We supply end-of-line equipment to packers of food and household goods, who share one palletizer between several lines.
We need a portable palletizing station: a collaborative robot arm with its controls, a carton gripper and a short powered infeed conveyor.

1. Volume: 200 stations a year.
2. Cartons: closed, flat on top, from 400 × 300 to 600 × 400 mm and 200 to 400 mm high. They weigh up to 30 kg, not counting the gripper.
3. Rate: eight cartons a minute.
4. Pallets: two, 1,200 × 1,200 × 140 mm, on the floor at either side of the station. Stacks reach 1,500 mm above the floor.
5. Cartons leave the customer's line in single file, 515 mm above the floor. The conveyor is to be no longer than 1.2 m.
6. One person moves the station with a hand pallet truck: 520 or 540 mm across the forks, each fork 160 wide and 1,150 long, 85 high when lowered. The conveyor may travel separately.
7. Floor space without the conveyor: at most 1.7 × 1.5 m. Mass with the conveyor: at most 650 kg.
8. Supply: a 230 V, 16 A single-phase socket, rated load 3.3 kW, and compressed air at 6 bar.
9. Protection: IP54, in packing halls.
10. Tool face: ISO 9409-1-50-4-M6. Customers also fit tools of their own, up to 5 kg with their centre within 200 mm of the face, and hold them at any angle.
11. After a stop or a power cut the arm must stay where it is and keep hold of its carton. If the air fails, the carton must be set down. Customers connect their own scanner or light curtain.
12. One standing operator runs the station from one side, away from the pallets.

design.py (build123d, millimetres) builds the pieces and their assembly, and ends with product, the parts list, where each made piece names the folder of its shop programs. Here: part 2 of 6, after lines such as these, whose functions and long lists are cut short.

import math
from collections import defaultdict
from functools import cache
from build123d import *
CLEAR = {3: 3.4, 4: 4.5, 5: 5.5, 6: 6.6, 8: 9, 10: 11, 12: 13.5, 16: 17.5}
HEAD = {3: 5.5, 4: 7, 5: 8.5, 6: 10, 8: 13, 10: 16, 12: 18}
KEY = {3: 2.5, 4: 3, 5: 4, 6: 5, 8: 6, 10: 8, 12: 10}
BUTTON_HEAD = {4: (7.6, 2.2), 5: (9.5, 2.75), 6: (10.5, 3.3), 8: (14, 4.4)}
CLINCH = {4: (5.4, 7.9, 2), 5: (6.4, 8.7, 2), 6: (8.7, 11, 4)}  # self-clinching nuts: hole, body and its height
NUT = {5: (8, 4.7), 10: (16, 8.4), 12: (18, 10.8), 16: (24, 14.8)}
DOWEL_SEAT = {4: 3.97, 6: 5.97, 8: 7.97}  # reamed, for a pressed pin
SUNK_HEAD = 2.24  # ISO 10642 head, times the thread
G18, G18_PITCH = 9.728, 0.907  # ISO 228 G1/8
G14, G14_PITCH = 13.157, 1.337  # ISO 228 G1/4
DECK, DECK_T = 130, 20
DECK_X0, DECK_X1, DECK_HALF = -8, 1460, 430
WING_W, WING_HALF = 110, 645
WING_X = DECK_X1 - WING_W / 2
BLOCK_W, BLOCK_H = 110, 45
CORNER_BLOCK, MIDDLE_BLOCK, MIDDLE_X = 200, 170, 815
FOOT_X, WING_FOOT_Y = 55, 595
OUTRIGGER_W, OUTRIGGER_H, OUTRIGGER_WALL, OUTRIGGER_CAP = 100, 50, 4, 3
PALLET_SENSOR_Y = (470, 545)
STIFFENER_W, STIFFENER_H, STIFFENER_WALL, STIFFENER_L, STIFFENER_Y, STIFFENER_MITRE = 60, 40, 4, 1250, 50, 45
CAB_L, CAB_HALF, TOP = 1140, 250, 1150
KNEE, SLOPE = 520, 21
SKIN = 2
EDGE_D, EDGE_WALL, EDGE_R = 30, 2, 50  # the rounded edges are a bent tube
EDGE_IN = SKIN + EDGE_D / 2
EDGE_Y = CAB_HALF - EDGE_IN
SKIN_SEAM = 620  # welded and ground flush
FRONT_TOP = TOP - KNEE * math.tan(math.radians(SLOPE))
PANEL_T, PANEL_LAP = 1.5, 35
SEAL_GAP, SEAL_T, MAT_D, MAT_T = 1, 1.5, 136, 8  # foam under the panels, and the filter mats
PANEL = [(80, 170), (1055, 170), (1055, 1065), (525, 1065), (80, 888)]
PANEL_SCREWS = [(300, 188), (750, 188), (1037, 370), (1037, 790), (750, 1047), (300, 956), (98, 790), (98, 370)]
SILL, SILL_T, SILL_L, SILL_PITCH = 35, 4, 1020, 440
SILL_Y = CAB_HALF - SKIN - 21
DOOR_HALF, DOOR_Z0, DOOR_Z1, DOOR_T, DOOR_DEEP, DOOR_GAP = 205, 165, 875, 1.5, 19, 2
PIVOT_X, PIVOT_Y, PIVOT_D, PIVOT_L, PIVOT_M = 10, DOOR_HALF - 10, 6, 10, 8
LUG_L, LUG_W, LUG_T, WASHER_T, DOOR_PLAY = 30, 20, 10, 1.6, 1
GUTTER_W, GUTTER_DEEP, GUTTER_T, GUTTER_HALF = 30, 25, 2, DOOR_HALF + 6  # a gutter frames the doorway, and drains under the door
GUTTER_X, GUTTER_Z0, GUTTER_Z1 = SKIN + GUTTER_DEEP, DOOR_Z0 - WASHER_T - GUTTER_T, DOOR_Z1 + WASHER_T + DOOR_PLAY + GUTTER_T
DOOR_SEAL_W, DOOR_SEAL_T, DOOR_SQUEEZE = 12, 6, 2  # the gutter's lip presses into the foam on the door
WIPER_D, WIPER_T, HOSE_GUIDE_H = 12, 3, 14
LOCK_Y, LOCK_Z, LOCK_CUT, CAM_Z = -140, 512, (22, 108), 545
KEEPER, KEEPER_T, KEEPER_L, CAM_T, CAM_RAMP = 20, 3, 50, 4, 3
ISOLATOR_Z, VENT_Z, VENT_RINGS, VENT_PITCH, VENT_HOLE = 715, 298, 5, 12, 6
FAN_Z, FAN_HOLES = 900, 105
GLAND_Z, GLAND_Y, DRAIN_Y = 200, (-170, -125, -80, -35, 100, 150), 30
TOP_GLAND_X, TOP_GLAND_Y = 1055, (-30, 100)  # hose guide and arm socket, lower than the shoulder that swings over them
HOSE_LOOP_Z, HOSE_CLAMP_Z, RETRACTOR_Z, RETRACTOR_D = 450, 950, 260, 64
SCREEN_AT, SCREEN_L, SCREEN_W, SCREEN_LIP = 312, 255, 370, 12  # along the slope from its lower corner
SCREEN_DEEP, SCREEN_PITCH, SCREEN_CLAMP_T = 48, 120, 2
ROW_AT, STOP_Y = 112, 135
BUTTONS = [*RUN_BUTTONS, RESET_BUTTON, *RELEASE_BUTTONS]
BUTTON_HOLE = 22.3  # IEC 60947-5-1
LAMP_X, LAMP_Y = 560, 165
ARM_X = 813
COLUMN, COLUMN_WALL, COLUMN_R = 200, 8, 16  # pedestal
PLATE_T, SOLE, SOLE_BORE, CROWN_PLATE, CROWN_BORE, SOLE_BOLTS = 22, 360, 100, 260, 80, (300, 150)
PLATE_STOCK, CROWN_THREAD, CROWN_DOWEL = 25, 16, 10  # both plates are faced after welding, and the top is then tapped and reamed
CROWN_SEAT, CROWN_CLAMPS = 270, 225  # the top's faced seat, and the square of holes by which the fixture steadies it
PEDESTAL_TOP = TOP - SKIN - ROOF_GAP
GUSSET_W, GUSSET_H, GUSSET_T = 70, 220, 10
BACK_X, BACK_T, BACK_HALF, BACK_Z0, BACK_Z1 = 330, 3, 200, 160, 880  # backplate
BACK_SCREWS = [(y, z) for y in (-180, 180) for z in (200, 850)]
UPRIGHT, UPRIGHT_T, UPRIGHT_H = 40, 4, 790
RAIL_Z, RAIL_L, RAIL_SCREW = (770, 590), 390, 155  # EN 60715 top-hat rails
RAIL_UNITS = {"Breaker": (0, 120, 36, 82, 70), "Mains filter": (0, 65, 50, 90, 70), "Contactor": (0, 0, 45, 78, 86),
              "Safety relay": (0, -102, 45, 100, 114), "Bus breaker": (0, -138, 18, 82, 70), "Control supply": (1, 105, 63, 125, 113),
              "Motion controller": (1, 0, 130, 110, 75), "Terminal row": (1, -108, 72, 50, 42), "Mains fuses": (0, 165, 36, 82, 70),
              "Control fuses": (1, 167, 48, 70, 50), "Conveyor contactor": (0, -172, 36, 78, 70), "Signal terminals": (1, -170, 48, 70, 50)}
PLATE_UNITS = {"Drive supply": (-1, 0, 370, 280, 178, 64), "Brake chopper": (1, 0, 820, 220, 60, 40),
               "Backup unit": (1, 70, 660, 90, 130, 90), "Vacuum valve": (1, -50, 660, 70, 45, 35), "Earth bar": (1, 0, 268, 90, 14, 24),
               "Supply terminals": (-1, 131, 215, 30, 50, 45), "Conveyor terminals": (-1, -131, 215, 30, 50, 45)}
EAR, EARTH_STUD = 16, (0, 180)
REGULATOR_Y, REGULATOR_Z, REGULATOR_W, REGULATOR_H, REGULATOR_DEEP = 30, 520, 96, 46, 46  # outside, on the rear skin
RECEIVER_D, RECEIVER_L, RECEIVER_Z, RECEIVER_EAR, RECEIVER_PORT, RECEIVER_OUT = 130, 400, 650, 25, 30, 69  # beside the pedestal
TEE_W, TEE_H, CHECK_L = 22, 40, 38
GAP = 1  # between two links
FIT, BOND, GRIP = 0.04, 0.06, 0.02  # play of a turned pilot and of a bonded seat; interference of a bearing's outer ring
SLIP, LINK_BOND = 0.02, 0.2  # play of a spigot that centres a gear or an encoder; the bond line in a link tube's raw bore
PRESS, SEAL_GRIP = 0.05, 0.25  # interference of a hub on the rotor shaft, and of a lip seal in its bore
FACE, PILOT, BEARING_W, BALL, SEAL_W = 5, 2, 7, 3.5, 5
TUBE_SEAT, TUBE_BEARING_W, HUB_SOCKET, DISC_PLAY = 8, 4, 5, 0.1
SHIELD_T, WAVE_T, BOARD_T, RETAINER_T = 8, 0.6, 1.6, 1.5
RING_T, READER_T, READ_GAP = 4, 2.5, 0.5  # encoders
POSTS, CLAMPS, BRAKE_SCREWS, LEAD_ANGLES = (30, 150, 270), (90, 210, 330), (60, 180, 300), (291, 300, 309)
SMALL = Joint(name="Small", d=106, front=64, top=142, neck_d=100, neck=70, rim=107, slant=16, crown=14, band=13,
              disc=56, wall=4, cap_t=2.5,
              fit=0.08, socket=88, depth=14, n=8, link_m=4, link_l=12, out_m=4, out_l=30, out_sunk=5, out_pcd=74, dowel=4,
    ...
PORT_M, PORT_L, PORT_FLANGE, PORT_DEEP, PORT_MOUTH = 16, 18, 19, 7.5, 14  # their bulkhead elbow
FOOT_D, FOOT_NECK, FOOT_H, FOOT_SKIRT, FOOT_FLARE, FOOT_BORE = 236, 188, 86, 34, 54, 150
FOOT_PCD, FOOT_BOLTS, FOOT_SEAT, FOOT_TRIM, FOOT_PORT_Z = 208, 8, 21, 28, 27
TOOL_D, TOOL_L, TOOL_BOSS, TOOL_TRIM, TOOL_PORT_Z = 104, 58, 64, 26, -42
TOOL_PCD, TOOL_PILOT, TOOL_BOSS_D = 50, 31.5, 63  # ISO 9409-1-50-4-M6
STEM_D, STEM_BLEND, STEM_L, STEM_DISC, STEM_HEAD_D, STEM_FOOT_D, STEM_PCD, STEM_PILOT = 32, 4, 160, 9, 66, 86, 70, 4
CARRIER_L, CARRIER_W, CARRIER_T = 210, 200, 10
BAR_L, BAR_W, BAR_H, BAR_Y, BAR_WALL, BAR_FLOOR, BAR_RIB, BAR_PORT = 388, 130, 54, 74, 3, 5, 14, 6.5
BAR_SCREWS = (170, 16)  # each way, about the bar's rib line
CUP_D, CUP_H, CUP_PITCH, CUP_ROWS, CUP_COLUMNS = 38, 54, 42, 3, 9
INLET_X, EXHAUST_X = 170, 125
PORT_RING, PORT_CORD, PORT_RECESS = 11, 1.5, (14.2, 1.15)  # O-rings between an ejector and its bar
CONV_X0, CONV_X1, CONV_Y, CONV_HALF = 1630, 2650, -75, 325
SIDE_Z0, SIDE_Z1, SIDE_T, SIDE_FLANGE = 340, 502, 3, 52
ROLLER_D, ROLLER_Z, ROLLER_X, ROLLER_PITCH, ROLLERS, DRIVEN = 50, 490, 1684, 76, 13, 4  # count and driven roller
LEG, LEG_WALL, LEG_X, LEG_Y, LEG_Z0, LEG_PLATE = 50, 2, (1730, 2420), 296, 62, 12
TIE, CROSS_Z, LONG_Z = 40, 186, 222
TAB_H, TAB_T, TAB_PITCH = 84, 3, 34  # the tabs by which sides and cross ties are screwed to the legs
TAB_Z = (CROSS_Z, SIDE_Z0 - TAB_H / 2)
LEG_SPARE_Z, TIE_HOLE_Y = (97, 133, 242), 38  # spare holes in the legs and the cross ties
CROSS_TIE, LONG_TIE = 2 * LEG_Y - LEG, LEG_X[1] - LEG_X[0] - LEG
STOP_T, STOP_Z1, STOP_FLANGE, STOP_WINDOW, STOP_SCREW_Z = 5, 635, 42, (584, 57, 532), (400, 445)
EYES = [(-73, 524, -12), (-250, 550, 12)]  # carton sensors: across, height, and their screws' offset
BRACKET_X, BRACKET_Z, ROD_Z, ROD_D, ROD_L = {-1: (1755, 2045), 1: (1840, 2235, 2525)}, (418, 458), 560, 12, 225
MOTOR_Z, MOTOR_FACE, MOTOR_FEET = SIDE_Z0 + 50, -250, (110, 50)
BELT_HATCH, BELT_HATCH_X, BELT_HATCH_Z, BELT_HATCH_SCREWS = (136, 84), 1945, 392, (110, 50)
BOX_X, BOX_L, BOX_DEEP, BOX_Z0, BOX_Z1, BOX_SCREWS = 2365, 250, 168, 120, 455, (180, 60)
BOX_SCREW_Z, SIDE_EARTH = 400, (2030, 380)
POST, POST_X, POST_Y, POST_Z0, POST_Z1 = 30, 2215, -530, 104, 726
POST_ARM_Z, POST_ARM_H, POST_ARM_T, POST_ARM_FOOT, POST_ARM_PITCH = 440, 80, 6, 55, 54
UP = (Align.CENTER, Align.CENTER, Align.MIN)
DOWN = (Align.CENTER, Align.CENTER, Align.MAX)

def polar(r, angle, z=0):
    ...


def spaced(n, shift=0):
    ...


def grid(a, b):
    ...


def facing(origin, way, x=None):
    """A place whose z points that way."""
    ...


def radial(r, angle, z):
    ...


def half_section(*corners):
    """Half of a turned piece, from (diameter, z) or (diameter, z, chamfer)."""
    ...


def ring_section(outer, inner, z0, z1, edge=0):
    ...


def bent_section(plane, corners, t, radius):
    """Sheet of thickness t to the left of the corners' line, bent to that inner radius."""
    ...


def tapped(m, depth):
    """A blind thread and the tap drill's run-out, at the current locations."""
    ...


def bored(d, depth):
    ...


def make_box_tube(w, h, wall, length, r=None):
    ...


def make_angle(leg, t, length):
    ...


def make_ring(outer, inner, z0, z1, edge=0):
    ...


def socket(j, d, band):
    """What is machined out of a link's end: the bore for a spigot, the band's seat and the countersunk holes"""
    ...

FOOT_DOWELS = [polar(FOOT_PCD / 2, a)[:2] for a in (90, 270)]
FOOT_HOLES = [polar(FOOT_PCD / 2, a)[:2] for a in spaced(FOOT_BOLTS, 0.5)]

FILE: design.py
def make_wave_generator(j):
    z0, z1, rim, bore = FACE + 4, FACE + j.spline_l + 2, j.teeth_d - 1.2, j.hub - PRESS
    with BuildPart() as cam:
        revolve(half_section((bore, z0), (bore + 10, z0), (bore + 10, z0 + 3), (rim - 18, z0 + 3), (rim - 18, z0), (rim, z0, 0.5),
                             (rim, z1 - 2, 0.5), (bore + 10, z1 - 2), (bore + 10, z1), (bore, z1)), Axis.Z)
    return cam.part


def make_stator(j):
    over, z0, z1 = (j.winding - j.stack) / 2, j.stack0, j.stack0 + j.stack
    with BuildPart() as stator:
        revolve(ring_section(j.stator, j.stator_bore, z0, z1), Axis.Z)
        revolve(ring_section(j.stator - 5, j.stator_bore + 2, z0 - over, z1 + over, 1.5), Axis.Z)  # end windings
    return stator.part


def make_rotor(j):
    return make_ring(j.stator_bore - 1.2, j.rotor_bore, j.stack0, j.stack0 + j.stack, 0.3)


def make_rotor_bearing_inner(j):
    """Both rings of the fixed bearing are pressed, so the clearance is C3."""
    with BuildPart() as ring:
        add(make_ring(j.shaft + 3.8, j.shaft, 0, BEARING_W))
        with Locations((0, 0, BEARING_W / 2)):
            Torus((j.shaft + j.bearing) / 4, BALL / 2)
    return ring.part


def make_rotor_bearing_outer(j):
    with BuildPart() as ring:
        add(make_ring(j.bearing, j.shaft + 3.9, 0, BEARING_W, 0.3))
        with Locations((0, 0, BEARING_W / 2)):
            Torus((j.shaft + j.bearing) / 4, BALL / 2 + SLIP, mode=Mode.SUBTRACT)
    return ring.part


def make_snap_ring(j):
    """It has no lugs, which would rub on the thin bearing's outer ring."""
    groove, t, width = j.snap
    with BuildPart() as ring:
        revolve(ring_section(groove + 2 * width, groove, -t, 0), Axis.Z, 345)
    return ring.part


def make_wave_washer(j):
    return make_ring(j.bearing - 0.4, j.bearing - 6, 0, WAVE_T)


def lip_seal(outer, inner):
    with BuildPart() as seal:
        revolve(half_section((inner, 0), (outer, 0), (outer, SEAL_W, 0.4), (outer - 3, SEAL_W), (outer - 3, 1.5), (inner + 2.5, 1.5),
                             (inner + 2.5, SEAL_W - 1), (inner, SEAL_W - 1)), Axis.Z)
    return seal.part


def make_output_seal(j):
    return lip_seal(j.gear_d + SEAL_GRIP, j.spigot_d - 0.04)


def make_grease_seal(j):
    return lip_seal(j.bearing + SEAL_GRIP, j.shaft + 0.02)


def make_brake(j):
    """Friction plate, armature and the magnet with its springs, round the disc."""
    room = j.brake_pcd - j.small_m - 4
    with BuildPart() as brake:
        revolve(half_section((j.shaft + 7, 0), (j.brake, 0), (j.brake, j.brake_l, 0.5), (j.shaft + 7, j.brake_l), (j.shaft + 7, 6.2),
                             (room, 6.2), (room, 2.8), (j.shaft + 7, 2.8)), Axis.Z)
        with Locations(*[polar(j.brake_pcd / 2, a, j.brake_l) for a in BRAKE_SCREWS]):
            bored(CLEAR[j.small_m], j.brake_l)
    return brake.part


def make_brake_disc(j):
    """It floats on the shaft's flats, so that the armature clamps it against the friction plate; drawn released."""
    rim = j.brake_pcd - j.small_m - 5
    with BuildPart() as disc:
        revolve(half_section((0, 3), (rim, 3), (rim, 6), (j.shaft + 5, 6), (j.shaft + 5, 11), (0, 11)), Axis.Z)
        with BuildSketch():
            Circle((j.hub + DISC_PLAY) / 2)
            Rectangle(j.shaft, j.flats + DISC_PLAY, mode=Mode.INTERSECT)
        extrude(amount=11, mode=Mode.SUBTRACT)
    return disc.part


def make_motor_encoder(j):
    return make_ring(j.encoder, j.shaft + 3, 0, RING_T, 0.3)


def make_output_encoder(j):
    return make_ring(j.encoder, j.ring_seat, 0, RING_T, 0.2)


def make_lead_bush(j):
    outer, bore, end = j.lead_hole + 0.2, j.lead_hole - 0.6, -SHIELD_T - PILOT
    with BuildPart() as bush:
        revolve(half_section((bore, end), (outer, end), (outer, 0), (outer + 0.9, 0), (outer + 0.9, 0.5), (bore, 0.5)), Axis.Z)
    return bush.part


def make_nose_seal(j):
    """Keeps the reducer's grease out of the hollow shaft."""
    return lip_seal(j.nose_seal + SEAL_GRIP, j.nose + 0.02)


def make_tube_bearing_inner(j):
    return make_ring(j.journal + 2.8, j.journal, 0, TUBE_BEARING_W)


def make_tube_bearing_outer(j):
    return make_ring(j.tube_bearing, j.journal + 2.9, 0, TUBE_BEARING_W, 0.2)


def make_hose_port():
    """A bulkhead elbow: the barrel passes the wall along z and takes the 8 mm hose; the 6 mm hose enters along y."""
    mouth = facing((0, PORT_MOUTH, -PORT_DEEP), (0, 1, 0))
    with BuildPart() as port:
        revolve(half_section((0, -PORT_DEEP - 5.5), (11, -PORT_DEEP - 5.5, 1), (11, -2), (PORT_FLANGE, -2), (PORT_FLANGE, 0), (PORT_M, 0),
                             (PORT_M, PORT_L, 0.5), (0, PORT_L)), Axis.Z)
        with Locations(mouth):
            Cylinder(5.25, PORT_MOUTH, align=DOWN)
            bored(6, 11)
            bored(4, PORT_MOUTH + 1)
        with Locations((0, 0, PORT_L)):
            bored(8, 16)
            bored(4.5, PORT_L + PORT_DEEP + 2.5)
    return port.part


def make_port_nut():
    with BuildPart() as nut:
        with BuildSketch():
            RegularPolygon(PORT_FLANGE / 2, 6, major_radius=False, rotation=30)
            Circle(PORT_M / 2, mode=Mode.SUBTRACT)
        extrude(amount=4)
    return nut.part


def make_encoder_reader():
    with BuildPart() as reader:
        Box(8, 6, READER_T, align=UP)
    return reader.part


def make_standoff(m, length):
    with BuildPart() as post:
        with BuildSketch():
            RegularPolygon(HEAD[m] / 2, 6, major_radius=False)
        extrude(amount=length)
        Cylinder(m / 2, 2 * m, align=DOWN)
        with Locations((0, 0, length)):
            bored(m, 2.5 * m)
    return post.part


# ================================================================ tool flange and gripper
TOOL_HOLES = [polar(TOOL_PCD / 2, a)[:2] for a in spaced(4, 0.5)]
STEM_HOLES = [polar(STEM_PCD / 2, a)[:2] for a in spaced(4)]
TOOL_PORT = radial(TOOL_D / 2, 50, TOOL_PORT_Z)
BAR_HOLES = grid(*BAR_SCREWS)
CUPS = [((c - (CUP_COLUMNS - 1) / 2) * CUP_PITCH, (r - (CUP_ROWS - 1) / 2) * CUP_PITCH) for c in range(CUP_COLUMNS) for r in range(CUP_ROWS)]
END_HOLES = grid(BAR_W - 2 * BAR_PORT, BAR_H - 2 * BAR_PORT)
SWITCH_X, RELEASE_X, RELEASE_H = 50, -50, 22  # vacuum switch and release valve of each bar
CARRIER_WINDOW, CARRIER_WINDOWS = (40, 38), grid(144, 58)


def make_tool_flange():
    """Its face is ISO 9409-1-50-4-M6"""
    j = SMALL
    with BuildPart() as flange:
        revolve(half_section((j.socket - 8, -GAP), (TOOL_D, -GAP), (TOOL_D, -TOOL_L, 1.5), (TOOL_BOSS_D, -TOOL_L), (TOOL_BOSS_D, -TOOL_BOSS, 0.5),
                             (TOOL_PILOT, -TOOL_BOSS, 0.5), (TOOL_PILOT, -TOOL_BOSS + 6), (20, -TOOL_BOSS + 6), (20, -TOOL_BOSS + 15),
                             (j.socket - 8, -TOOL_BOSS + 15)), Axis.Z)
        add(socket(j, TOOL_D, TOOL_TRIM), mode=Mode.SUBTRACT)
        with Locations(*[facing((x, y, -TOOL_BOSS), (0, 0, -1)) for x, y in TOOL_HOLES]):
            bored(6, 15)
        with Locations(facing((TOOL_PCD / 2, 0, -TOOL_BOSS), (0, 0, -1))):
            bored(DOWEL_SEAT[6], 7)
            bored(5.8, 9)
        with Locations(TOOL_PORT):
            bored(8, (TOOL_D - j.socket) / 2 + 5)  # M8 for the tool's signal socket
    return flange.part


def make_stem():
    """Turned from one bar, with blends at both discs: the carton's swing bends it to and fro."""
    low = STEM_DISC - STEM_L
    with BuildPart() as stem:
        with BuildSketch(Plane.XZ) as section:
            add(Plane.XZ.to_local_coords(half_section(
                (0, STEM_PILOT), (TOOL_PILOT - FIT, STEM_PILOT, 0.5), (TOOL_PILOT - FIT, 0), (STEM_HEAD_D, 0, 0.5), (STEM_HEAD_D, -STEM_DISC),
                (STEM_D, -STEM_DISC), (STEM_D, low), (STEM_FOOT_D, low), (STEM_FOOT_D, -STEM_L, 0.5), (0, -STEM_L))))
            fillet(section.vertices().filter_by(lambda v: abs(v.X - STEM_D / 2) < 0.01), STEM_BLEND)
        revolve(axis=Axis.Z)
        with Locations(*TOOL_HOLES):
            bored(CLEAR[6], STEM_DISC)
        with Locations((TOOL_PCD / 2, 0)):
            bored(6.1, STEM_DISC)
        with Locations(*[(x, y, low) for x, y in STEM_HOLES]):
            bored(6, STEM_DISC)
        with Locations(*[(x, y, low + 1) for x, y in TOOL_HOLES]):
            bored(11, STEM_DISC + 1)  # the way to the screws above
    return stem.part


def make_carrier_plate():
    with BuildPart() as plate:
        with BuildSketch():
            RectangleRounded(CARRIER_L, CARRIER_W, 8)
            with Locations(*[(x, y + side * BAR_Y) for side in (-1, 1) for x, y in BAR_HOLES]):
                Circle(CLEAR[6] / 2, mode=Mode.SUBTRACT)
            with Locations(*[(x, side * BAR_Y) for x in (SWITCH_X, RELEASE_X) for side in (-1, 1)]):
                Circle(5.5, mode=Mode.SUBTRACT)
            with Locations(*CARRIER_WINDOWS):
                RectangleRounded(*CARRIER_WINDOW, 8, mode=Mode.SUBTRACT)
        extrude(amount=CARRIER_T)
        with Locations(*[facing((x, y, 0), (0, 0, -1)) for x, y in STEM_HOLES]):
            CounterSinkHole(CLEAR[6] / 2, 3 * SUNK_HEAD, CARRIER_T, 90)
    return plate.part


def bar_chamber():
    """The bar's hollow, between its corner lands and under the rib that takes the screws"""
    w, top, floor, land, rib = BAR_W / 2 - BAR_WALL, BAR_H / 2 - BAR_WALL, BAR_FLOOR - BAR_H / 2, BAR_W / 2 - 2 * BAR_PORT + 2, BAR_SCREWS[1] / 2 + 6
    low, high = 2 * BAR_PORT - 2 - BAR_H / 2, BAR_H / 2 - 2 * BAR_PORT + 2
    right = [(land, floor), (land, low), (w, low), (w, high), (land, high), (land, top), (rib + 3, top), (rib, BAR_H / 2 - BAR_RIB)]
    return right + [(-y, z) for y, z in right[::-1]]


def make_gripper_bar():
    with BuildPart() as bar:
        with BuildSketch(Plane.YZ):
            Rectangle(BAR_W, BAR_H)
            Polygon(*bar_chamber(), align=None, mode=Mode.SUBTRACT)
        extrude(amount=BAR_L / 2, both=True)
        with Locations(*[facing((end * BAR_L / 2, y, z), (end, 0, 0)) for end in (-1, 1) for y, z in END_HOLES]):
            tapped(5, 12)
        with Locations(*[(x, y, BAR_H / 2) for x, y in BAR_HOLES]):
            tapped(6, 8)
        with Locations((INLET_X, 0, BAR_H / 2), (EXHAUST_X, 0, BAR_H / 2)):
            bored(10, BAR_RIB)
        with Locations((SWITCH_X, 0, BAR_H / 2), (RELEASE_X, 0, BAR_H / 2)):
            bored(G18, BAR_RIB)  # ports of the vacuum switch and the release valve
        with Locations(*[facing((x, y, -BAR_H / 2), (0, 0, -1)) for x, y in CUPS]):
            bored(G18, BAR_FLOOR)
    return bar.part


def make_bar_end(t, open_middle=False):
    with BuildPart() as end:
        with BuildSketch():
            RectangleRounded(BAR_W, BAR_H, 1)
            with Locations(*END_HOLES):
                Circle(CLEAR[5] / 2, mode=Mode.SUBTRACT)
            if open_middle:
                RectangleRounded(BAR_W - 4 * BAR_PORT, BAR_H - 28, 3, mode=Mode.SUBTRACT)
        extrude(amount=t)
    return end.part


def make_suction_cup():
    r = CUP_D
    with BuildPart() as cup:
        revolve(half_section((5, 7), (G18, 7), (G18, 0), (16, 0), (16, -6), (25, -6), (25, -15), (r - 2, -21), (25, -28), (r - 1, -35), (25, -42),
                             (r, -CUP_H + 1), (r, -CUP_H), (r - 3, -CUP_H), (20, -42), (r - 6, -35), (20, -28), (r - 7, -21), (19, -14), (5, -12)), Axis.Z)
    return cup.part


def make_ejector():
    """Hangs under the bar's rib; air enters at one port and leaves at the other, and a flap shuts its suction port when the air stops"""
    with BuildPart() as ejector:
        with Locations(((INLET_X + EXHAUST_X) / 2, 0, 0)):
            Box(INLET_X - EXHAUST_X + 24, 24, 24, align=DOWN)
        with Locations((INLET_X, 0, 0), (EXHAUST_X, 0, 0)):
            bored(*PORT_RECESS)
            bored(G18, 9)
            bored(5, 16)
        with Locations(((INLET_X + EXHAUST_X) / 2, 0, -14)):
            Cylinder(2, INLET_X - EXHAUST_X, rotation=(0, 90, 0), mode=Mode.SUBTRACT)
            bored(6, 10)
    return ejector.part


def make_ejector_seal():
    with BuildPart() as ring:
        Torus((PORT_RING + PORT_CORD) / 2, PORT_CORD / 2)
    return ring.part


def make_air_fitting(shank, height, hose):
    with BuildPart() as fitting:
        with BuildSketch():
            RegularPolygon(7.5, 6, major_radius=False)
        extrude(amount=6)
        Cylinder(7, height, align=UP)
        Cylinder(G18 / 2, shank, align=DOWN)
        Hole(2.5)
        with Locations((0, 0, height)):
            bored(hose, height - 2)
    return fitting.part


def make_hose_y():
    with BuildPart() as branch:
        Cylinder(7, 20, align=UP)
        with BuildSketch():
            SlotCenterToCenter(14, 14, rotation=90)
        extrude(amount=-20)
        with Locations((0, 0, 20), *[facing((0, side * 7, -20), (0, 0, -1)) for side in (-1, 1)]):
            bored(8, 24)
    return branch.part


def make_plug(d, length):
    """At the end of a cord or hose, which enters at z = 0."""
    with BuildPart() as plug:
        revolve(half_section((0, 0), (0.5 * d, 0), (d, 0.25 * length), (d, 0.7 * length), (0.78 * d, 0.7 * length), (0.78 * d, length, 1),
                             (0.6 * d, length), (0.6 * d, 0.7 * length), (0, 0.7 * length)), Axis.Z)
    return plug.part


def make_vacuum_switch():
    """Its stem passes the carrier and opens into a bar's chamber."""
    with BuildPart() as switch:
        with BuildSketch():
            RegularPolygon(8.5, 6, major_radius=False)
        extrude(amount=12)
        Cylinder(G18 / 2, CARRIER_T + 10, align=DOWN)
        bored(3, CARRIER_T + 10)
    return switch.part


def make_release_valve():
    """Its stem passes the carrier; with current it lets air from its side port into the bar"""
    with BuildPart() as valve:
        with BuildSketch():
            RegularPolygon(8.5, 6, major_radius=False)
        extrude(amount=8)
        Cylinder(8, RELEASE_H, align=UP)
        Cylinder(G18 / 2, CARRIER_T + 10, align=DOWN)
        bored(4, CARRIER_T + 10)
        with Locations(facing((0, 8.5, 4), (0, 1, 0))):
            bored(4, 6)
    return valve.part


def make_panel_socket(thread, shank, d, length, bore):
    """A threaded connector or gland with a hexagon."""
    with BuildPart() as body:
        with BuildSketch():
            RegularPolygon(d / 2, 6, major_radius=False)
        extrude(amount=5)
        revolve(half_section((0, 5), (d - 1, 5), (d - 1, length * 0.6), (d * 0.7, length, 1), (0, length)), Axis.Z)
        Cylinder(thread / 2, shank, align=DOWN)
        Hole(bore / 2)
    return body.part


# ================================================================ screws, nuts and pins
def key_socket(m, top, depth):
    with BuildSketch(Plane.XY.offset(top)) as hexagon:
        RegularPolygon(KEY[m] / 2, 6, major_radius=False)
    extrude(hexagon.sketch, -depth, mode=Mode.SUBTRACT)


def make_cap_screw(m, length):
    with BuildPart() as screw:
        revolve(half_section((0, -length), (m, -length, m / 10), (m, 0), (HEAD[m], 0), (HEAD[m], m, m / 10), (0, m)), Axis.Z)
        key_socket(m, m, 0.55 * m)
    return screw.part


def make_sunk_screw(m, length):
    with BuildPart() as screw:
        revolve(half_section((0, -length), (m, -length, m / 10), (m, (1 - SUNK_HEAD) * m / 2), (SUNK_HEAD * m, 0), (0, 0)), Axis.Z)
        key_socket(m - 1, 0, 0.4 * m)
    return screw.part


def make_button_screw(m, length):
    d, h = BUTTON_HEAD[m]
    with BuildPart() as screw:
        revolve(half_section((0, -length), (m, -length, m / 10), (m, 0), (d, 0), (d, 0.15 * h), (0.9 * d, 0.4 * h), (0.42 * d, h), (0, h)), Axis.Z)
        key_socket({8: 6}.get(m, m - 1), h, 0.6 * h)
    return screw.part


def make_nut(m):
    with BuildPart() as nut:
        with BuildSketch():
            RegularPolygon(NUT[m][0] / 2, 6, major_radius=False)
            Circle(m / 2, mode=Mode.SUBTRACT)
        extrude(amount=NUT[m][1])
    return nut.part


def make_clinch_nut(m):
    hole, body, high = CLINCH[m]
    with BuildPart() as nut:
        revolve(half_section((m, -0.9), (hole, -0.9), (hole, 0), (body, 0), (body, high), (m, high)), Axis.Z)
    return nut.part


def make_weld_stud():
    with BuildPart() as pin:
        revolve(half_section((0, 0), (14, 0), (14, 1), (5, 1), (5, 10, 0.5), (0, 10)), Axis.Z)
    return pin.part


def make_dowel(d, length):
    with BuildPart() as pin:
        revolve(half_section((0, 0), (d, 0, d / 10), (d, length, d / 10), (0, length)), Axis.Z)
    return pin.part


def make_pull_dowel(d, length, m):
    """Its thread serves to draw it out again."""
    with BuildPart() as pin:
        add(make_dowel(d, length))
        with Locations((0, 0, length)):
            bored(m, 7)
    return pin.part


# ================================================================ base
SOLE_HOLES = grid(SOLE_BOLTS[0], SOLE_BOLTS[1]) + grid(SOLE_BOLTS[1], SOLE_BOLTS[0])
SILL_HOLES = [SILL_L / 2 + k * SILL_PITCH for k in (-1, 0, 1)]
SILL_X = (CAB_L - SILL_L) / 2
UNDER_DECK = DECK - DECK_T


def make_deck():
    wing = DECK_X1 - WING_W
    with BuildPart() as deck:
        with BuildSketch() as outline:
            Polygon((DECK_X0, -DECK_HALF), (wing, -DECK_HALF), (wing, -WING_HALF), (DECK_X1, -WING_HALF), (DECK_X1, WING_HALF),
                    (wing, WING_HALF), (wing, DECK_HALF), (DECK_X0, DECK_HALF), align=None)
            fillet(outline.vertices(), 10)
        extrude(amount=DECK_T)
        with Locations(*[(ARM_X + x, y, DECK_T) for x, y in SOLE_HOLES]):
            bored(12, DECK_T)
        with Locations(*[(SILL_X + x, side * SILL_Y, DECK_T) for x in SILL_HOLES for side in (-1, 1)]):
            bored(8, DECK_T)
        with Locations(*[(WING_X, side * WING_FOOT_Y, DECK_T) for side in (-1, 1)]):
            bored(16, DECK_T)
        with Locations((WING_X, 0, DECK_T)):
            bored(20, DECK_T)  # the pallet sensors' leads
    return deck.part


def make_block(length, x, m):
    with BuildPart() as block:
        Box(length, BLOCK_W, BLOCK_H, align=DOWN)
        with Locations((x, 0, 0)):
            bored(m, BLOCK_H)
    return block.part


CORNER_X = DECK_X0 + 5 + CORNER_BLOCK / 2


def make_corner_block():
    return make_block(CORNER_BLOCK, FOOT_X - CORNER_X, 16)


def make_middle_block():
    return make_block(MIDDLE_BLOCK, 0, 10)


OUTRIGGER_L = 2 * (WING_HALF - OUTRIGGER_CAP - 2)


def make_outrigger():
    """Along z; its y points up in the base."""
    with BuildPart() as beam:
        add(make_box_tube(OUTRIGGER_W, OUTRIGGER_H, OUTRIGGER_WALL, OUTRIGGER_L))
        with Locations(*[facing((0, OUTRIGGER_H / 2, OUTRIGGER_L / 2 + side * WING_FOOT_Y), (0, 1, 0)) for side in (-1, 1)]):
            bored(CLEAR[16], OUTRIGGER_H)
        with Locations(facing((0, OUTRIGGER_H / 2, OUTRIGGER_L / 2), (0, 1, 0))):
            bored(20, OUTRIGGER_WALL)
        with Locations(*[facing((-OUTRIGGER_W / 2, 0, OUTRIGGER_L / 2 + side * y), (-1, 0, 0)) for side in (-1, 1) for y in PALLET_SENSOR_Y]):
            bored(18, OUTRIGGER_WALL)  # M18 x 1
    return beam.part

def make_outrigger_cap():
    with BuildPart() as cap:
        with BuildSketch():
            RectangleRounded(OUTRIGGER_W - 2, OUTRIGGER_H - 2, 2 * OUTRIGGER_WALL - 1)
        extrude(amount=OUTRIGGER_CAP)
    return cap.part


def make_stiffener():
    with BuildPart() as beam:
        add(make_box_tube(STIFFENER_W, STIFFENER_H, STIFFENER_WALL, STIFFENER_L))
        split(bisect_by=Plane(Pos(0, 0, STIFFENER_W / 2) * Rot(0, -STIFFENER_MITRE, 0)), keep=Keep.TOP)
    return beam.part


def make_levelling_foot(m, d, top, pad):
    with BuildPart() as foot:
        revolve(half_section((0, pad), (d, pad), (d, pad + d / 20), (0.45 * d, pad + d / 6), (1.6 * m, pad + d / 6), (1.6 * m, pad + d / 6 + m / 2),
                             (m, pad + d / 6 + m / 2), (m, top, 1), (0, top)), Axis.Z)
    return foot.part


def make_foot_pad(d, t):
    with BuildPart() as pad:
        Cylinder(d / 2, t, align=UP)
        fillet(pad.edges().sort_by(Axis.Z)[0], t / 4)
    return pad.part


def make_pallet_sensor():
    with BuildPart() as sensor:
        Cylinder(9, 45, align=DOWN)
        Cylinder(11, 3, align=UP)
    return sensor.part


# ================================================================ pedestal
COLUMN_L = PEDESTAL_TOP - DECK - 2 * PLATE_T
CROWN_HOLES = grid(CROWN_CLAMPS, CROWN_CLAMPS)


def pedestal_blank(size, bore, z0, z1):
    with BuildPart() as blank:
        with BuildSketch(Plane.XY.offset(z0)):
            RectangleRounded(size, size, 20)
            Circle(bore / 2, mode=Mode.SUBTRACT)
        extrude(amount=z1 - z0)
    return blank.part


def make_pedestal_sole():
    with BuildPart() as sole:
        add(pedestal_blank(SOLE, SOLE_BORE, 0, PLATE_T))
        with Locations(*[(x, y, PLATE_T) for x, y in SOLE_HOLES]):
            bored(CLEAR[12], PLATE_T)
    return sole.part


def make_pedestal_column():
    return make_box_tube(COLUMN, COLUMN, COLUMN_WALL, COLUMN_L, COLUMN_R)


def make_pedestal_top():
    """Its holes for the arm are blind, and end short of the seam to the column."""
    with BuildPart() as plate:
        add(pedestal_blank(CROWN_PLATE, CROWN_BORE, 0, PLATE_STOCK))
        with Locations((0, 0, PLATE_STOCK)):
            bored(CROWN_SEAT, PLATE_STOCK - PLATE_T)
        with Locations(*[(x, y, PLATE_STOCK) for x, y in CROWN_HOLES]):
            bored(CLEAR[6], PLATE_STOCK)
        with Locations(*[(x, y, PLATE_T) for x, y in FOOT_HOLES]):
            tapped(10, CROWN_THREAD)
        with Locations(*[(x, y, PLATE_T) for x, y in FOOT_DOWELS]):
            bored(DOWEL_SEAT[8], CROWN_DOWEL + 1)
            bored(7.8, CROWN_DOWEL + 2)
    return plate.part


def make_gusset():
    with BuildPart() as gusset:
        with BuildSketch():
            Polygon((12, 0), (GUSSET_W, 0), (GUSSET_W, 15), (15, GUSSET_H), (0, GUSSET_H), (0, 12), align=None)
        extrude(amount=GUSSET_T)
    return gusset.part


# ================================================================ cabinet
CONSOLE = facing((0, 0, FRONT_TOP), (-math.sin(math.radians(SLOPE)), 0, math.cos(math.radians(SLOPE))),
                 (math.cos(math.radians(SLOPE)), 0, math.sin(math.radians(SLOPE))))
VENT = [(0, 0)] + [polar(ring * VENT_PITCH, a)[:2] for ring in range(1, VENT_RINGS + 1) for a in spaced(6 * ring)]
SKIN_R = EDGE_R + EDGE_D / 2
SOCKET_Z = PEDESTAL_TOP + FOOT_PORT_Z - TOP
REGULATOR = facing((CAB_L, REGULATOR_Y, REGULATOR_Z), (1, 0, 0), (0, 1, 0))
REGULATOR_SCREWS = [REGULATOR * Pos(way * (REGULATOR_W + EAR) / 2, 30) for way in (-1, 1)]


def edge_line():
    """The edge tube's centre line, seen from the side."""
    front = FRONT_TOP - EDGE_IN * math.tan(math.radians(45 - SLOPE / 2))
    knee = KNEE + EDGE_IN * math.tan(math.radians(SLOPE / 2))
    return [(EDGE_IN, DECK), (EDGE_IN, front), (knee, TOP - EDGE_IN), (CAB_L - EDGE_IN, TOP - EDGE_IN), (CAB_L - EDGE_IN, DECK)]


def make_edge_tube():
    with BuildPart() as tube:
        with BuildLine(Plane.XZ):
            FilletPolyline(*edge_line(), radius=EDGE_R)
        with BuildSketch(Plane((EDGE_IN, 0, DECK))):
            Circle(EDGE_D / 2)
            Circle(EDGE_D / 2 - EDGE_WALL, mode=Mode.SUBTRACT)
        sweep()
    return tube.part


def make_console_skin():
    with BuildPart() as skin:
        extrude(bent_section(Plane.XZ, [(SKIN_SEAM, TOP), (KNEE, TOP), (0, FRONT_TOP), (0, DECK)], SKIN, SKIN_R), EDGE_Y, both=True)
        with Locations((0, 0, (DOOR_Z0 + DOOR_Z1) / 2)):
            Box(10, 2 * (DOOR_HALF + DOOR_GAP), DOOR_Z1 - DOOR_Z0 + 2 * DOOR_GAP, mode=Mode.SUBTRACT)
        with Locations(CONSOLE):
            with Locations((SCREEN_AT, 0)):
                Box(SCREEN_L - 2 * SCREEN_LIP, SCREEN_W - 2 * SCREEN_LIP, 10, mode=Mode.SUBTRACT)
            with Locations((ROW_AT, STOP_Y), *BUTTONS):
                bored(BUTTON_HOLE, SKIN + 1)
        with Locations(*[(LAMP_X, side * LAMP_Y, TOP) for side in (-1, 1)]):
            bored(BUTTON_HOLE, SKIN)
    return skin.part


def make_rear_skin():
    with BuildPart() as skin:
        extrude(bent_section(Plane.XZ, [(CAB_L, DECK), (CAB_L, TOP), (SKIN_SEAM, TOP)], SKIN, SKIN_R), EDGE_Y, both=True)
        with Locations((ARM_X, 0, TOP)):
            bored(FOOT_D + 4, SKIN)
        with Locations(*[(TOP_GLAND_X, y, TOP) for y in TOP_GLAND_Y], *[facing((CAB_L, y, GLAND_Z), (1, 0, 0)) for y in (*GLAND_Y, DRAIN_Y)]):
            bored(20.3, SKIN)
        with Locations(facing((CAB_L, 0, FAN_Z), (1, 0, 0), (0, 1, 0))):  # the fan's outlet
            with Locations(*VENT[:61]):
                bored(VENT_HOLE + 2, SKIN)
            with Locations(*grid(FAN_HOLES, FAN_HOLES)):
                bored(CLEAR[4], SKIN)
        with Locations(*REGULATOR_SCREWS):
            bored(CLINCH[5][0], SKIN)
    return skin.part


def make_side_frame():
    with BuildPart() as frame:
        with BuildSketch() as outline:
            Polygon(*edge_line()[::-1], align=None)
            fillet(outline.vertices().filter_by(lambda v: v.Y > DECK + 1), EDGE_R)
            with BuildSketch(mode=Mode.SUBTRACT) as opening:
                Polygon(*PANEL, align=None)
                offset(amount=-PANEL_LAP, kind=Kind.INTERSECTION)
                fillet(opening.vertices(), 10)
            with Locations(*PANEL_SCREWS):
                Circle(CLINCH[4][0] / 2, mode=Mode.SUBTRACT)
        extrude(amount=SKIN)
    return frame.part


def make_side_panel():
    with BuildPart() as panel:
        with BuildSketch() as outline:
            Polygon(*PANEL, align=None)
            fillet(outline.vertices(), 3)
            with Locations(*PANEL_SCREWS):
                Circle(CLEAR[4] / 2 + 0.25, mode=Mode.SUBTRACT)
        extrude(amount=PANEL_T)
    return panel.part


def make_panel_gasket():
    with BuildPart() as gasket:
        with BuildSketch():
            Polygon(*PANEL, align=None)
            offset(amount=-2, kind=Kind.INTERSECTION)
            with BuildSketch(mode=Mode.SUBTRACT):
                Polygon(*PANEL, align=None)
                offset(amount=-27, kind=Kind.INTERSECTION)
            with Locations(*PANEL_SCREWS):
                Circle(2.5, mode=Mode.SUBTRACT)
        extrude(amount=SEAL_T)
    return gasket.part


GUTTER_MIDDLE, GUTTER_HIGH = (GUTTER_Z0 + GUTTER_Z1) / 2, GUTTER_Z1 - GUTTER_Z0
GUTTER_LIP = GUTTER_X - DOOR_T - DOOR_SEAL_T + DOOR_SQUEEZE
# Length over the mitres, and the place of the pivot's hole
GUTTERS = {"Door jamb": (GUTTER_HIGH, ()), "Door sill": (2 * GUTTER_HALF, (PIVOT_Y,)), "Door head": (2 * GUTTER_HALF, (-PIVOT_Y,))}


def pivot_holes(name):
    return [facing((GUTTER_W / 2, GUTTER_X - PIVOT_X, z), (1, 0, 0)) for z in GUTTERS[name][1]]


def make_gutter(name):
    """A mitred channel: its outer leg, toward x, is welded to the skin, and the lower one is the lip for the door's seal"""
    length = GUTTERS[name][0]
    with BuildPart() as gutter:
        with BuildSketch():
            Rectangle(GUTTER_W, GUTTER_DEEP, align=(Align.CENTER, Align.MIN))
            with Locations((0, GUTTER_T), (-GUTTER_W / 2, GUTTER_LIP)):
                Rectangle(GUTTER_W - 2 * GUTTER_T, GUTTER_DEEP, align=(Align.CENTER, Align.MIN), mode=Mode.SUBTRACT)
        extrude(amount=length / 2, both=True)
        for end in (-1, 1):
            split(bisect_by=Plane((GUTTER_W / 2, 0, end * length / 2), z_dir=(-1, 0, end)), keep=Keep.BOTTOM)
        for hole in pivot_holes(name):
            with Locations(hole):
                bored(CLEAR[PIVOT_D], GUTTER_T)
    return gutter.part


def make_door_seal():
    """Lies on the door's inner face, opposite the gutter's lip; the door's corners and pivots are outside it"""
    inset = 2 * GUTTER_W - GUTTER_T
    wide, high = 2 * GUTTER_HALF - inset, GUTTER_HIGH - inset
    with BuildPart() as seal:
        with BuildSketch(Plane.YZ.offset(DOOR_T)):
            with Locations((0, GUTTER_MIDDLE)):
                Rectangle(wide + DOOR_SEAL_W, high + DOOR_SEAL_W)
                Rectangle(wide - DOOR_SEAL_W, high - DOOR_SEAL_W, mode=Mode.SUBTRACT)
        extrude(amount=DOOR_SEAL_T)
    return seal.part


def make_filter_mat():
    with BuildPart() as mat:
        Cylinder(MAT_D / 2, MAT_T, align=UP)
    return mat.part


def make_sill():
    """Its leg along x lies on the deck."""
    with BuildPart() as sill:
        add(make_angle(SILL, SILL_T, SILL_L))
        with Locations(*[facing((CAB_HALF - SKIN - SILL_Y, SILL_T, z), (0, 1, 0)) for z in SILL_HOLES]):
            bored(10, SILL_T)
    return sill.part


def door_tray():
    """A tray: the face at x = 0 and four returns."""
    t, middle, high = DOOR_T, (DOOR_Z0 + DOOR_Z1) / 2, DOOR_Z1 - DOOR_Z0
    with BuildPart() as door:
        extrude(bent_section(Plane.XZ, [(DOOR_DEEP, DOOR_Z1), (0, DOOR_Z1), (0, DOOR_Z0), (DOOR_DEEP, DOOR_Z0)], t, t), DOOR_HALF - 2 * t - 0.5, both=True)
        extrude(bent_section(Plane.XY.offset(middle), [(DOOR_DEEP, DOOR_HALF), (0, DOOR_HALF), (0, -DOOR_HALF), (DOOR_DEEP, -DOOR_HALF)], t, t),
                high / 2 - 2 * t - 0.5, both=True)
        with Locations((0, LOCK_Y, LOCK_Z)):
            Box(10, *LOCK_CUT, mode=Mode.SUBTRACT)
        with Locations(facing((0, 0, ISOLATOR_Z), (-1, 0, 0))):
            bored(BUTTON_HOLE, t)
        with Locations(facing((0, 0, VENT_Z), (-1, 0, 0), (0, 1, 0))):
            with Locations(*VENT):
                bored(VENT_HOLE, t)
    return door.part


def make_door():
    with BuildPart() as door:
        add(door_tray())
        with Locations((PIVOT_X, PIVOT_Y, DOOR_Z1)):
            bored(PIVOT_D + 0.2, DOOR_Z1 - DOOR_Z0)
    return door.part


def make_hinge_lug():
    with BuildPart() as lug:
        Box(LUG_W, LUG_L, LUG_T, align=(Align.MIN, Align.CENTER, Align.MIN))
        with Locations((PIVOT_X - SKIN, 0, LUG_T)):
            bored(PIVOT_M, LUG_T)
    return lug.part


def make_pivot_screw():
    """Screwed through its lug from inside the cabinet; its plain pin passes the gutter and carries the door."""
    with BuildPart() as screw:
        with BuildSketch():
            RegularPolygon(HEAD[PIVOT_M] / 2, 6, major_radius=False, rotation=30)
        extrude(amount=5)
        revolve(half_section((0, -LUG_T - PIVOT_L), (PIVOT_D, -LUG_T - PIVOT_L, 0.6), (PIVOT_D, -LUG_T), (PIVOT_M, -LUG_T), (PIVOT_M, 0), (0, 0)), Axis.Z)
    return screw.part


def make_door_keeper():
    return make_angle(KEEPER, KEEPER_T, KEEPER_L)


def make_lock_body():
    """Flush handle lock; z points out of the door."""
    w, h = LOCK_CUT
    with BuildPart() as lock:
        with BuildSketch():
            SlotOverall(h + 18, w + 7, rotation=90)
        extrude(amount=4)
        Box(w - 0.3, h - 0.3, GUTTER_X + KEEPER_T - 1, align=DOWN)
        with Locations((0, CAM_Z - LOCK_Z, 0)):
            Hole(5.1)
        with Locations((0, -38, 4)):
            bored(14, 2)  # key cylinder
    return lock.part


def make_lock_clamp():
    w, h = LOCK_CUT
    with BuildPart() as clamp:
        with BuildSketch(Plane.XY.offset(-DOOR_T)):
            Rectangle(w + 8, h + 8)
            Rectangle(w - 0.3, h - 0.3, mode=Mode.SUBTRACT)
        extrude(amount=-8)
    return clamp.part


CAM_BACK = -GUTTER_X - KEEPER_T


def make_lock_handle():
    with BuildPart() as handle:
        with Locations((0, 0, CAM_BACK)):
            Cylinder(5, 4.2 - CAM_BACK, align=UP)
            Box(7, 7, CAM_T, align=DOWN)
        with BuildSketch(Plane.XY.offset(4.2)):
            with Locations((0, -24)):
                SlotOverall(66, 17, rotation=90)
        extrude(amount=4)
    return handle.part


def make_lock_cam():
    """Its bevel is deeper than the seal's squeeze, and draws the door in."""
    with BuildPart() as cam:
        with BuildSketch(Plane.XY.offset(CAM_BACK - CAM_RAMP)) as tongue:
            with Locations((28, 0)):
                SlotOverall(74, 18)
        extrude(amount=CAM_RAMP - CAM_T)
        extrude(tongue.sketch, amount=CAM_RAMP, taper=65)
        with Locations((0, 0, CAM_BACK)):
            Cylinder(8, CAM_T, align=DOWN)
            Box(7, 7, CAM_T, align=DOWN, mode=Mode.SUBTRACT)
    return cam.part


def panel_barrel():
    """The M22 x 1 barrel of a panel device."""
    Cylinder(11, 12, align=DOWN)


def make_panel_nut():
    return make_ring(29, 22, -6, 0, 0.5)


def make_contact_block(w, h, deep):
    """The switch behind a panel, on its collar nut"""
    with BuildPart() as block:
        Cylinder(14.5, 12, align=DOWN)
        with Locations((0, 0, -12)):
            Box(w, h, deep, align=DOWN)
        bored(22, 12)
    return block.part


def make_isolator_plate():
    with BuildPart() as isolator:
        with BuildSketch():
            RectangleRounded(68, 68, 4)
        extrude(amount=8)
        panel_barrel()
    return isolator.part


def make_isolator_knob():
    with BuildPart() as knob:
        with Locations((0, 0, 8)):
            Cylinder(29, 10, align=UP)
            with Locations((0, 0, 10)):
                Box(13, 56, 16, align=UP)
        fillet(knob.edges().group_by(Axis.Z)[-1], 3)
    return knob.part


def make_stop_collar():
    with BuildPart() as collar:
        Cylinder(15, 16, align=UP)
        panel_barrel()
    return collar.part


def make_stop_head():
    with BuildPart() as head:
        revolve(half_section((0, 16), (24, 16), (26, 26), (40, 31), (40, 37, 2), (22, 41), (0, 42)), Axis.Z)
    return head.part


def make_push_button():
    with BuildPart() as button:
        revolve(half_section((0, 0), (27, 0), (25, 2.5), (19, 2.5), (19, 1.5), (17, 1.5), (17, 3), (0, 3)), Axis.Z)
        panel_barrel()
        Cylinder(9, 34, align=DOWN)
    return button.part


def make_lamp_base():
    with BuildPart() as base:
        Cylinder(26, 28, align=UP)
        panel_barrel()
    return base.part


def make_lamp_dome():
    with BuildPart() as dome:
        with Locations((0, 0, 28)):
            Cylinder(26, 28, align=UP)
        fillet(dome.edges().sort_by(Axis.Z)[-1], 24)
    return dome.part


SCREEN_HOLES = [(x, y, -SCREEN_DEEP) for x, y in grid(SCREEN_PITCH, SCREEN_W - 2 * SCREEN_LIP - 20)]


def make_screen_case():
    with BuildPart() as case:
        with BuildSketch():
            RectangleRounded(SCREEN_L, SCREEN_W, 6)
        extrude(amount=7)
        Box(SCREEN_L - 2 * SCREEN_LIP - 1, SCREEN_W - 2 * SCREEN_LIP - 1, SCREEN_DEEP, align=DOWN)
        with Locations(*[facing(p, (0, 0, -1)) for p in SCREEN_HOLES]):
            bored(4, 8)
        with Locations((0, 0, 7)):
            Box(SCREEN_L - 16, SCREEN_W - 16, 2, align=DOWN, mode=Mode.SUBTRACT)
    return case.part


def make_screen_glass():
    with BuildPart() as glass:
        with Locations((0, 0, 5)):
            Box(SCREEN_L - 19, SCREEN_W - 19, 2, align=UP)
    return glass.part


def make_screen_clamp():
    """An angle that bears on the console from inside; its screws draw the screen down"""
    side, back = SCREEN_W / 2 - SCREEN_LIP + 2, -SCREEN_DEEP - SCREEN_CLAMP_T
    with BuildPart() as clamp:
        with BuildSketch(Plane.YZ):
            Polygon((side, -SKIN), (side, -SCREEN_DEEP), (side - 20, -SCREEN_DEEP), (side - 20, back), (side + SCREEN_CLAMP_T, back),
                    (side + SCREEN_CLAMP_T, -SKIN), align=None)
        extrude(amount=SCREEN_PITCH / 2 + 10, both=True)
        with Locations(*[p for p in SCREEN_HOLES if p[1] > 0]):
            bored(CLEAR[4], SCREEN_CLAMP_T)
    return clamp.part


def make_gland_nut():
    with BuildPart() as nut:
        with BuildSketch():
            RegularPolygon(13, 6, major_radius=False)
            Circle(10, mode=Mode.SUBTRACT)
        extrude(amount=5)
    return nut.part


def make_arm_socket():
    with BuildPart() as angled:
        with BuildSketch():
            RegularPolygon(12, 6, major_radius=False)
        extrude(amount=5)
        Cylinder(10, 10, align=DOWN)
        Cylinder(11.5, 30, align=UP)
        with Locations(facing((0, 0, SOCKET_Z), (0, -1, 0))):
            Cylinder(11, 45, align=UP)
    return angled.part


def make_hose_guide():
    with BuildPart() as guide:
        add(make_panel_socket(20, 10, 24, HOSE_GUIDE_H, 9))
        with Locations((0, 0, HOSE_GUIDE_H)):
            bored(WIPER_D, WIPER_T)
    return guide.part


def make_hose_wiper():
    """Its lip lies on the sliding hose"""
    with BuildPart() as wiper:
        revolve(half_section((9, -WIPER_T), (WIPER_D, -WIPER_T), (WIPER_D, 0), (9, 2), (8, 2), (8, 1), (9, 0)), Axis.Z)
    return wiper.part


def make_hose_clamp():
    """Holds the end of the hose's loop"""
    with BuildPart() as clamp:
        Box(3, 40, 40, align=(Align.MIN, Align.CENTER, Align.CENTER))
        Box(19, 14, 20, align=(Align.MIN, Align.CENTER, Align.CENTER))
        with Locations((12, 0, 10)):
            bored(8, 20)
    return clamp.part


def make_hose_retractor():
    """A spring drum on a tab; its wire leaves along x"""
    with BuildPart() as retractor:
        with BuildSketch():
            with Locations((10, 0)):
                SlotCenterToCenter(20, 14)
            Circle(CLEAR[5] / 2, mode=Mode.SUBTRACT)
        extrude(amount=1)
        with Locations((RETRACTOR_D / 2 + 12, 0)):
            Cylinder(RETRACTOR_D / 2, 24, align=UP)
        fillet(retractor.edges().sort_by(Axis.Z)[-1], 4)
    return retractor.part


def make_fan():
    with BuildPart() as fan:
        with BuildSketch():
            RectangleRounded(120, 120, 6)
            Circle(57, mode=Mode.SUBTRACT)
            Circle(22)
            with PolarLocations(39, 7):
                Rectangle(40, 7, rotation=18)
            with Locations(*grid(FAN_HOLES, FAN_HOLES)):
                Circle(2, mode=Mode.SUBTRACT)
        extrude(amount=25)
    return fan.part


# ---------------------------------------------------------------- air supply
AIR_INLET = facing((REGULATOR_W / 2, 0, REGULATOR_DEEP / 2), (1, 0, 0))


def make_filter_regulator():
    """Shut-off valve and regulator side by side, with knobs above, the gauge in front and the bowl and its drain below."""
    w, h, deep = REGULATOR_W, REGULATOR_H, REGULATOR_DEEP
    with BuildPart() as unit:
        Box(w, h, deep, align=UP)
        with Locations((0, 20)):
            Box(w + 2 * EAR, 40, 2, align=UP)
        with Locations(*[facing((way * w / 4, h / 2, deep / 2 + 2), (0, 1, 0)) for way in (-1, 1)]):
            Cylinder(16, 36, align=UP)
        with Locations(facing((-w / 4, -h / 2, deep / 2 + 2), (0, -1, 0))):
            Cylinder(19, 80, align=UP)
            Cylinder(5, 95, align=UP)
        with Locations((-w / 4, 0, deep)):
            Cylinder(20, 18, align=UP)
        with Locations(*[(way * (w + EAR) / 2, 30, 2) for way in (-1, 1)]):
            bored(CLEAR[5], 2)
        with Locations(AIR_INLET):
            bored(G14, 11)
    return unit.part


def make_check_valve():
    """It lies ahead of the shut-off valve, which so vents the receiver."""
    with BuildPart() as valve:
        with BuildSketch():
            RegularPolygon(8.5, 6, major_radius=False)
        extrude(amount=20)
        Cylinder(7.5, CHECK_L, align=UP)
        Cylinder(G14 / 2, 8, align=DOWN)
        Hole(3)
        with Locations((0, 0, CHECK_L)):
            bored(8, 16)
    return valve.part


def make_drain_cock():
    """Drawn shut; the hose from the receiver's floor enters its shank."""
    with BuildPart() as cock:
        with BuildSketch():
            RegularPolygon(12, 6, major_radius=False)
        extrude(amount=26)
        Cylinder(6, 38, align=UP)
        Cylinder(10, 10, align=DOWN)
        with Locations(facing((0, 12, 16), (0, 1, 0), (1, 0, 0))):
            Cylinder(5, 4, align=UP)
            with Locations((8, 0, 4)):
                Box(30, 10, 5, align=UP)
        with Locations((0, 0, 38), facing((0, 0, -10), (0, 0, -1))):
            bored(8, 18)
    return cock.part


RECEIVER_DRAIN = (RECEIVER_PORT, -RECEIVER_OUT, -RECEIVER_L / 2 - 5)
RECEIVER_PORTS = [(way * RECEIVER_PORT, -RECEIVER_OUT, RECEIVER_L / 2) for way in (-1, 1)]
RECEIVER_EARS = [facing((0, 0, way * (RECEIVER_L / 2 + RECEIVER_EAR)), (0, -1, 0), (0, 0, 1)) for way in (-1, 1)]


def make_air_receiver():
    """Upright, on a strap that lies along y = 0."""
    r, half = RECEIVER_D, RECEIVER_L / 2
    with BuildPart() as tank:
        with BuildPart(mode=Mode.PRIVATE) as shell:
            revolve(half_section((0, -half), (r, -half, 14), (r, half, 14), (0, half), (0, half - 8), (r - 3, half - 8, 10), (r - 3, 3 - half, 12), (0, 3 - half)), Axis.Z)
        add(Pos(0, -RECEIVER_OUT) * shell.part)
        with Locations((0, -1, 0)):
            Box(30, 3, RECEIVER_L + 2 * RECEIVER_EAR + 24, align=(Align.CENTER, Align.MAX, Align.CENTER))
            Box(16, 4.2, RECEIVER_L - 60, align=(Align.CENTER, Align.MAX, Align.CENTER))
        with Locations(*[at * Pos(0, 0, 4) for at in RECEIVER_EARS]):
            bored(CLEAR[5], 3)
        with Locations(RECEIVER_DRAIN):
            Cylinder(10, 6, align=UP)
        with Locations(*RECEIVER_PORTS, facing(RECEIVER_DRAIN, (0, 0, -1))):
            bored(G18, 8)
    return tank.part


def make_receiver_tee():
    """Air enters at the top; the port at the side is the pressure switch's."""
    with BuildPart() as tee:
        Box(TEE_W, TEE_W, TEE_H, align=UP)
        Cylinder(G18 / 2, 7, align=DOWN)
        Hole(2.5)
        with Locations((0, 0, TEE_H)):
            bored(8, 10)
        with Locations(facing((TEE_W / 2, 0, TEE_H / 2), (1, 0, 0))):
            bored(G18, 7.5)
            bored(3, TEE_W / 2)
    return tee.part


def make_pressure_switch():
    with BuildPart() as switch:
        with BuildSketch():
            RegularPolygon(9.5, 6, major_radius=False)
        extrude(amount=10)
        Cylinder(9, 40, align=UP)
        Cylinder(G18 / 2, 6, align=DOWN)
        bored(3, 6)
    return switch.part


# ---------------------------------------------------------------- switchgear
def unit_screws(name):
    side, y, z, w, h, deep = PLATE_UNITS[name]
    return [(y + way * (w + EAR) / 2, z) for way in (-1, 1)]


BACK_THREADS = [(way * RAIL_SCREW, z) for way in (-1, 1) for z in RAIL_Z] + [p for name in PLATE_UNITS for p in unit_screws(name)] + [EARTH_STUD]


def make_backplate():
    """x and y of the sheet are y and z of the cabinet."""
    with BuildPart() as plate:
        with BuildSketch():
            with Locations((0, (BACK_Z0 + BACK_Z1) / 2)):
                RectangleRounded(2 * BACK_HALF, BACK_Z1 - BACK_Z0, 5)
            with Locations(*BACK_SCREWS):
                Circle(CLEAR[6] / 2, mode=Mode.SUBTRACT)
            with Locations(*BACK_THREADS):
                Circle(CLINCH[5][0] / 2, mode=Mode.SUBTRACT)
            with Locations((0, 230), (0, 495)):
                SlotOverall(200, 40, mode=Mode.SUBTRACT)  # cable ways
        extrude(amount=BACK_T)
    return plate.part


def make_upright():
    with BuildPart() as upright:
        add(make_angle(UPRIGHT, UPRIGHT_T, UPRIGHT_H))
        with Locations(*[facing((0, UPRIGHT / 2, z - DECK), (-1, 0, 0)) for y, z in BACK_SCREWS[:2]]):
            bored(CLINCH[6][0], UPRIGHT_T)
    return upright.part


def make_din_rail():
    with BuildPart() as rail:
        with BuildSketch(Plane.YZ):
            half = [(13.5, 0), (13.5, 6.5), (17.5, 6.5), (17.5, 7.5), (12.5, 7.5), (12.5, 1)]
            Polygon(*half, *[(-y, z) for y, z in half[::-1]], align=None)
        extrude(amount=RAIL_L / 2, both=True)
        with Locations((-RAIL_SCREW, 0, 1), (RAIL_SCREW, 0, 1)):
            bored(CLEAR[5], 1)
    return rail.part


def make_rail_unit(name):
    """A housing with terminal shoulders, and a clip behind the lips of the rail."""
    w, h, deep = RAIL_UNITS[name][2:]
    with BuildPart() as unit:
        with BuildSketch(Plane.YZ):
            half = [(17.5, 7.5), (17.5, 6.5), (16.7, 6.5), (17.5, 4.5), (h / 2, 4.5), (h / 2, 0.7 * deep), (0.3 * h, 0.7 * deep), (0.3 * h, deep)]
            Polygon(*half, *[(-y, z) for y, z in half[::-1]], align=None)
        extrude(amount=w / 2, both=True)
        with Locations((0, 0, 0.7 * deep)):
            with GridLocations(11, 0.8 * h, int(w // 12), 2):
                bored(5, 4)
    return unit.part


def make_plate_unit(name):
    w, h, deep = PLATE_UNITS[name][3:]
    with BuildPart() as unit:
        Box(w, h, deep, align=UP)
        chamfer(unit.edges().group_by(Axis.Z)[-1], 2)
        Box(w + 2 * EAR, min(h, 40), 2, align=UP)
        with Locations(*[(way * (w + EAR) / 2, 0, 2) for way in (-1, 1)]):
            bored(CLEAR[5], 2)
        if w > 200:
            with Locations((0, 0, deep)):
                with GridLocations(14, 0, 12, 1):
                    Box(5, 0.6 * h, 4, mode=Mode.SUBTRACT)  # cooling slots
    return unit.part


# ================================================================ conveyor; y runs from its centre line
ROLLER_XS = [ROLLER_X + k * ROLLER_PITCH for k in range(ROLLERS)]
AXLE_HALF = CONV_HALF - SIDE_T
STOP_SCREW_X = CONV_X0 + 22
POST_ARM_X = POST_X - POST / 2 - POST_ARM_T
POST_ARM_Z2 = [POST_ARM_Z + way * POST_ARM_PITCH / 2 for way in (-1, 1)]
POST_ARM_SCREW = POST_ARM_X - POST_ARM_FOOT + 18
POST_FOOT_Z3 = [POST_ARM_Z + k * POST_ARM_PITCH / 2 for k in (-1, 0, 1)]
LEG_HOLES = [facing((-LEG / 2, 0, z + way * TAB_PITCH / 2 - LEG_Z0), (-1, 0, 0)) for z in TAB_Z for way in (-1, 1)]
LEG_SPARES = [facing((-LEG / 2, 0, z - LEG_Z0), (-1, 0, 0)) for z in LEG_SPARE_Z]
TIE_HOLES = [facing((TIE / 2, 0, CROSS_TIE / 2 + way * TIE_HOLE_Y), (1, 0, 0)) for way in (-1, 1)]
BELT_HATCH_HOLES = [(BELT_HATCH_X + x, BELT_HATCH_Z + z) for x, z in grid(*BELT_HATCH_SCREWS)]
BOX_HOLES = [(BOX_X + x, BOX_SCREW_Z + z) for x, z in grid(*BOX_SCREWS)]
GUARD_HOLES = [(ROLLER_XS[k] + ROLLER_PITCH / 2, ROLLER_Z) for k in (1, 6, 11)]
MOTOR_HOLES = [(ROLLER_XS[DRIVEN] + x, MOTOR_FACE + 45 + y) for x, y in grid(*MOTOR_FEET)]


def side_threads(side):
    """The M6 nuts of a side: end stop, guide brackets, and on the near one the belts' hatch and guard, the earthing screw and the post's arm."""
    near = BELT_HATCH_HOLES + GUARD_HOLES + [SIDE_EARTH] + [(POST_ARM_SCREW, z) for z in POST_FOOT_Z3] if side < 0 else []
    return [(STOP_SCREW_X, z) for z in STOP_SCREW_Z] + [(x, z) for x in BRACKET_X[side] for z in BRACKET_Z] + near


def make_conveyor_side(side):
    corners = [(side * CONV_HALF, SIDE_Z1), (side * CONV_HALF, SIDE_Z0), (side * (CONV_HALF - SIDE_FLANGE), SIDE_Z0)]
    wall = lambda points: [facing((x, side * CONV_HALF, z), (0, side, 0), (1, 0, 0)) for x, z in points]
    with BuildPart() as sheet:
        extrude(bent_section(Plane.YZ.offset(CONV_X0), corners[::-side], SIDE_T, SIDE_T), CONV_X1 - CONV_X0, dir=(1, 0, 0))
        with Locations(*wall((x, ROLLER_Z) for x in ROLLER_XS)):
            bored(CLEAR[8], SIDE_T)
        with Locations(*wall(side_threads(side))):
            bored(CLINCH[6][0], SIDE_T)
        if side < 0:
            with Locations(*wall(BOX_HOLES)):
                bored(CLEAR[6], SIDE_T)
            with Locations(*wall([(BOX_X, BOX_SCREW_Z)])):
                bored(20, SIDE_T)  # the motor's lead
            with Locations(*wall([(BELT_HATCH_X, BELT_HATCH_Z)])):
                Box(BELT_HATCH[0] - 50, BELT_HATCH[1] - 30, 2 * SIDE_T, mode=Mode.SUBTRACT)
    return sheet.part


STOP_X = CONV_X0 - 2 * STOP_T - 1
EYE_HOLES = [(y + way * 20, z + off) for y, z, off in EYES for way in (-1, 1)]
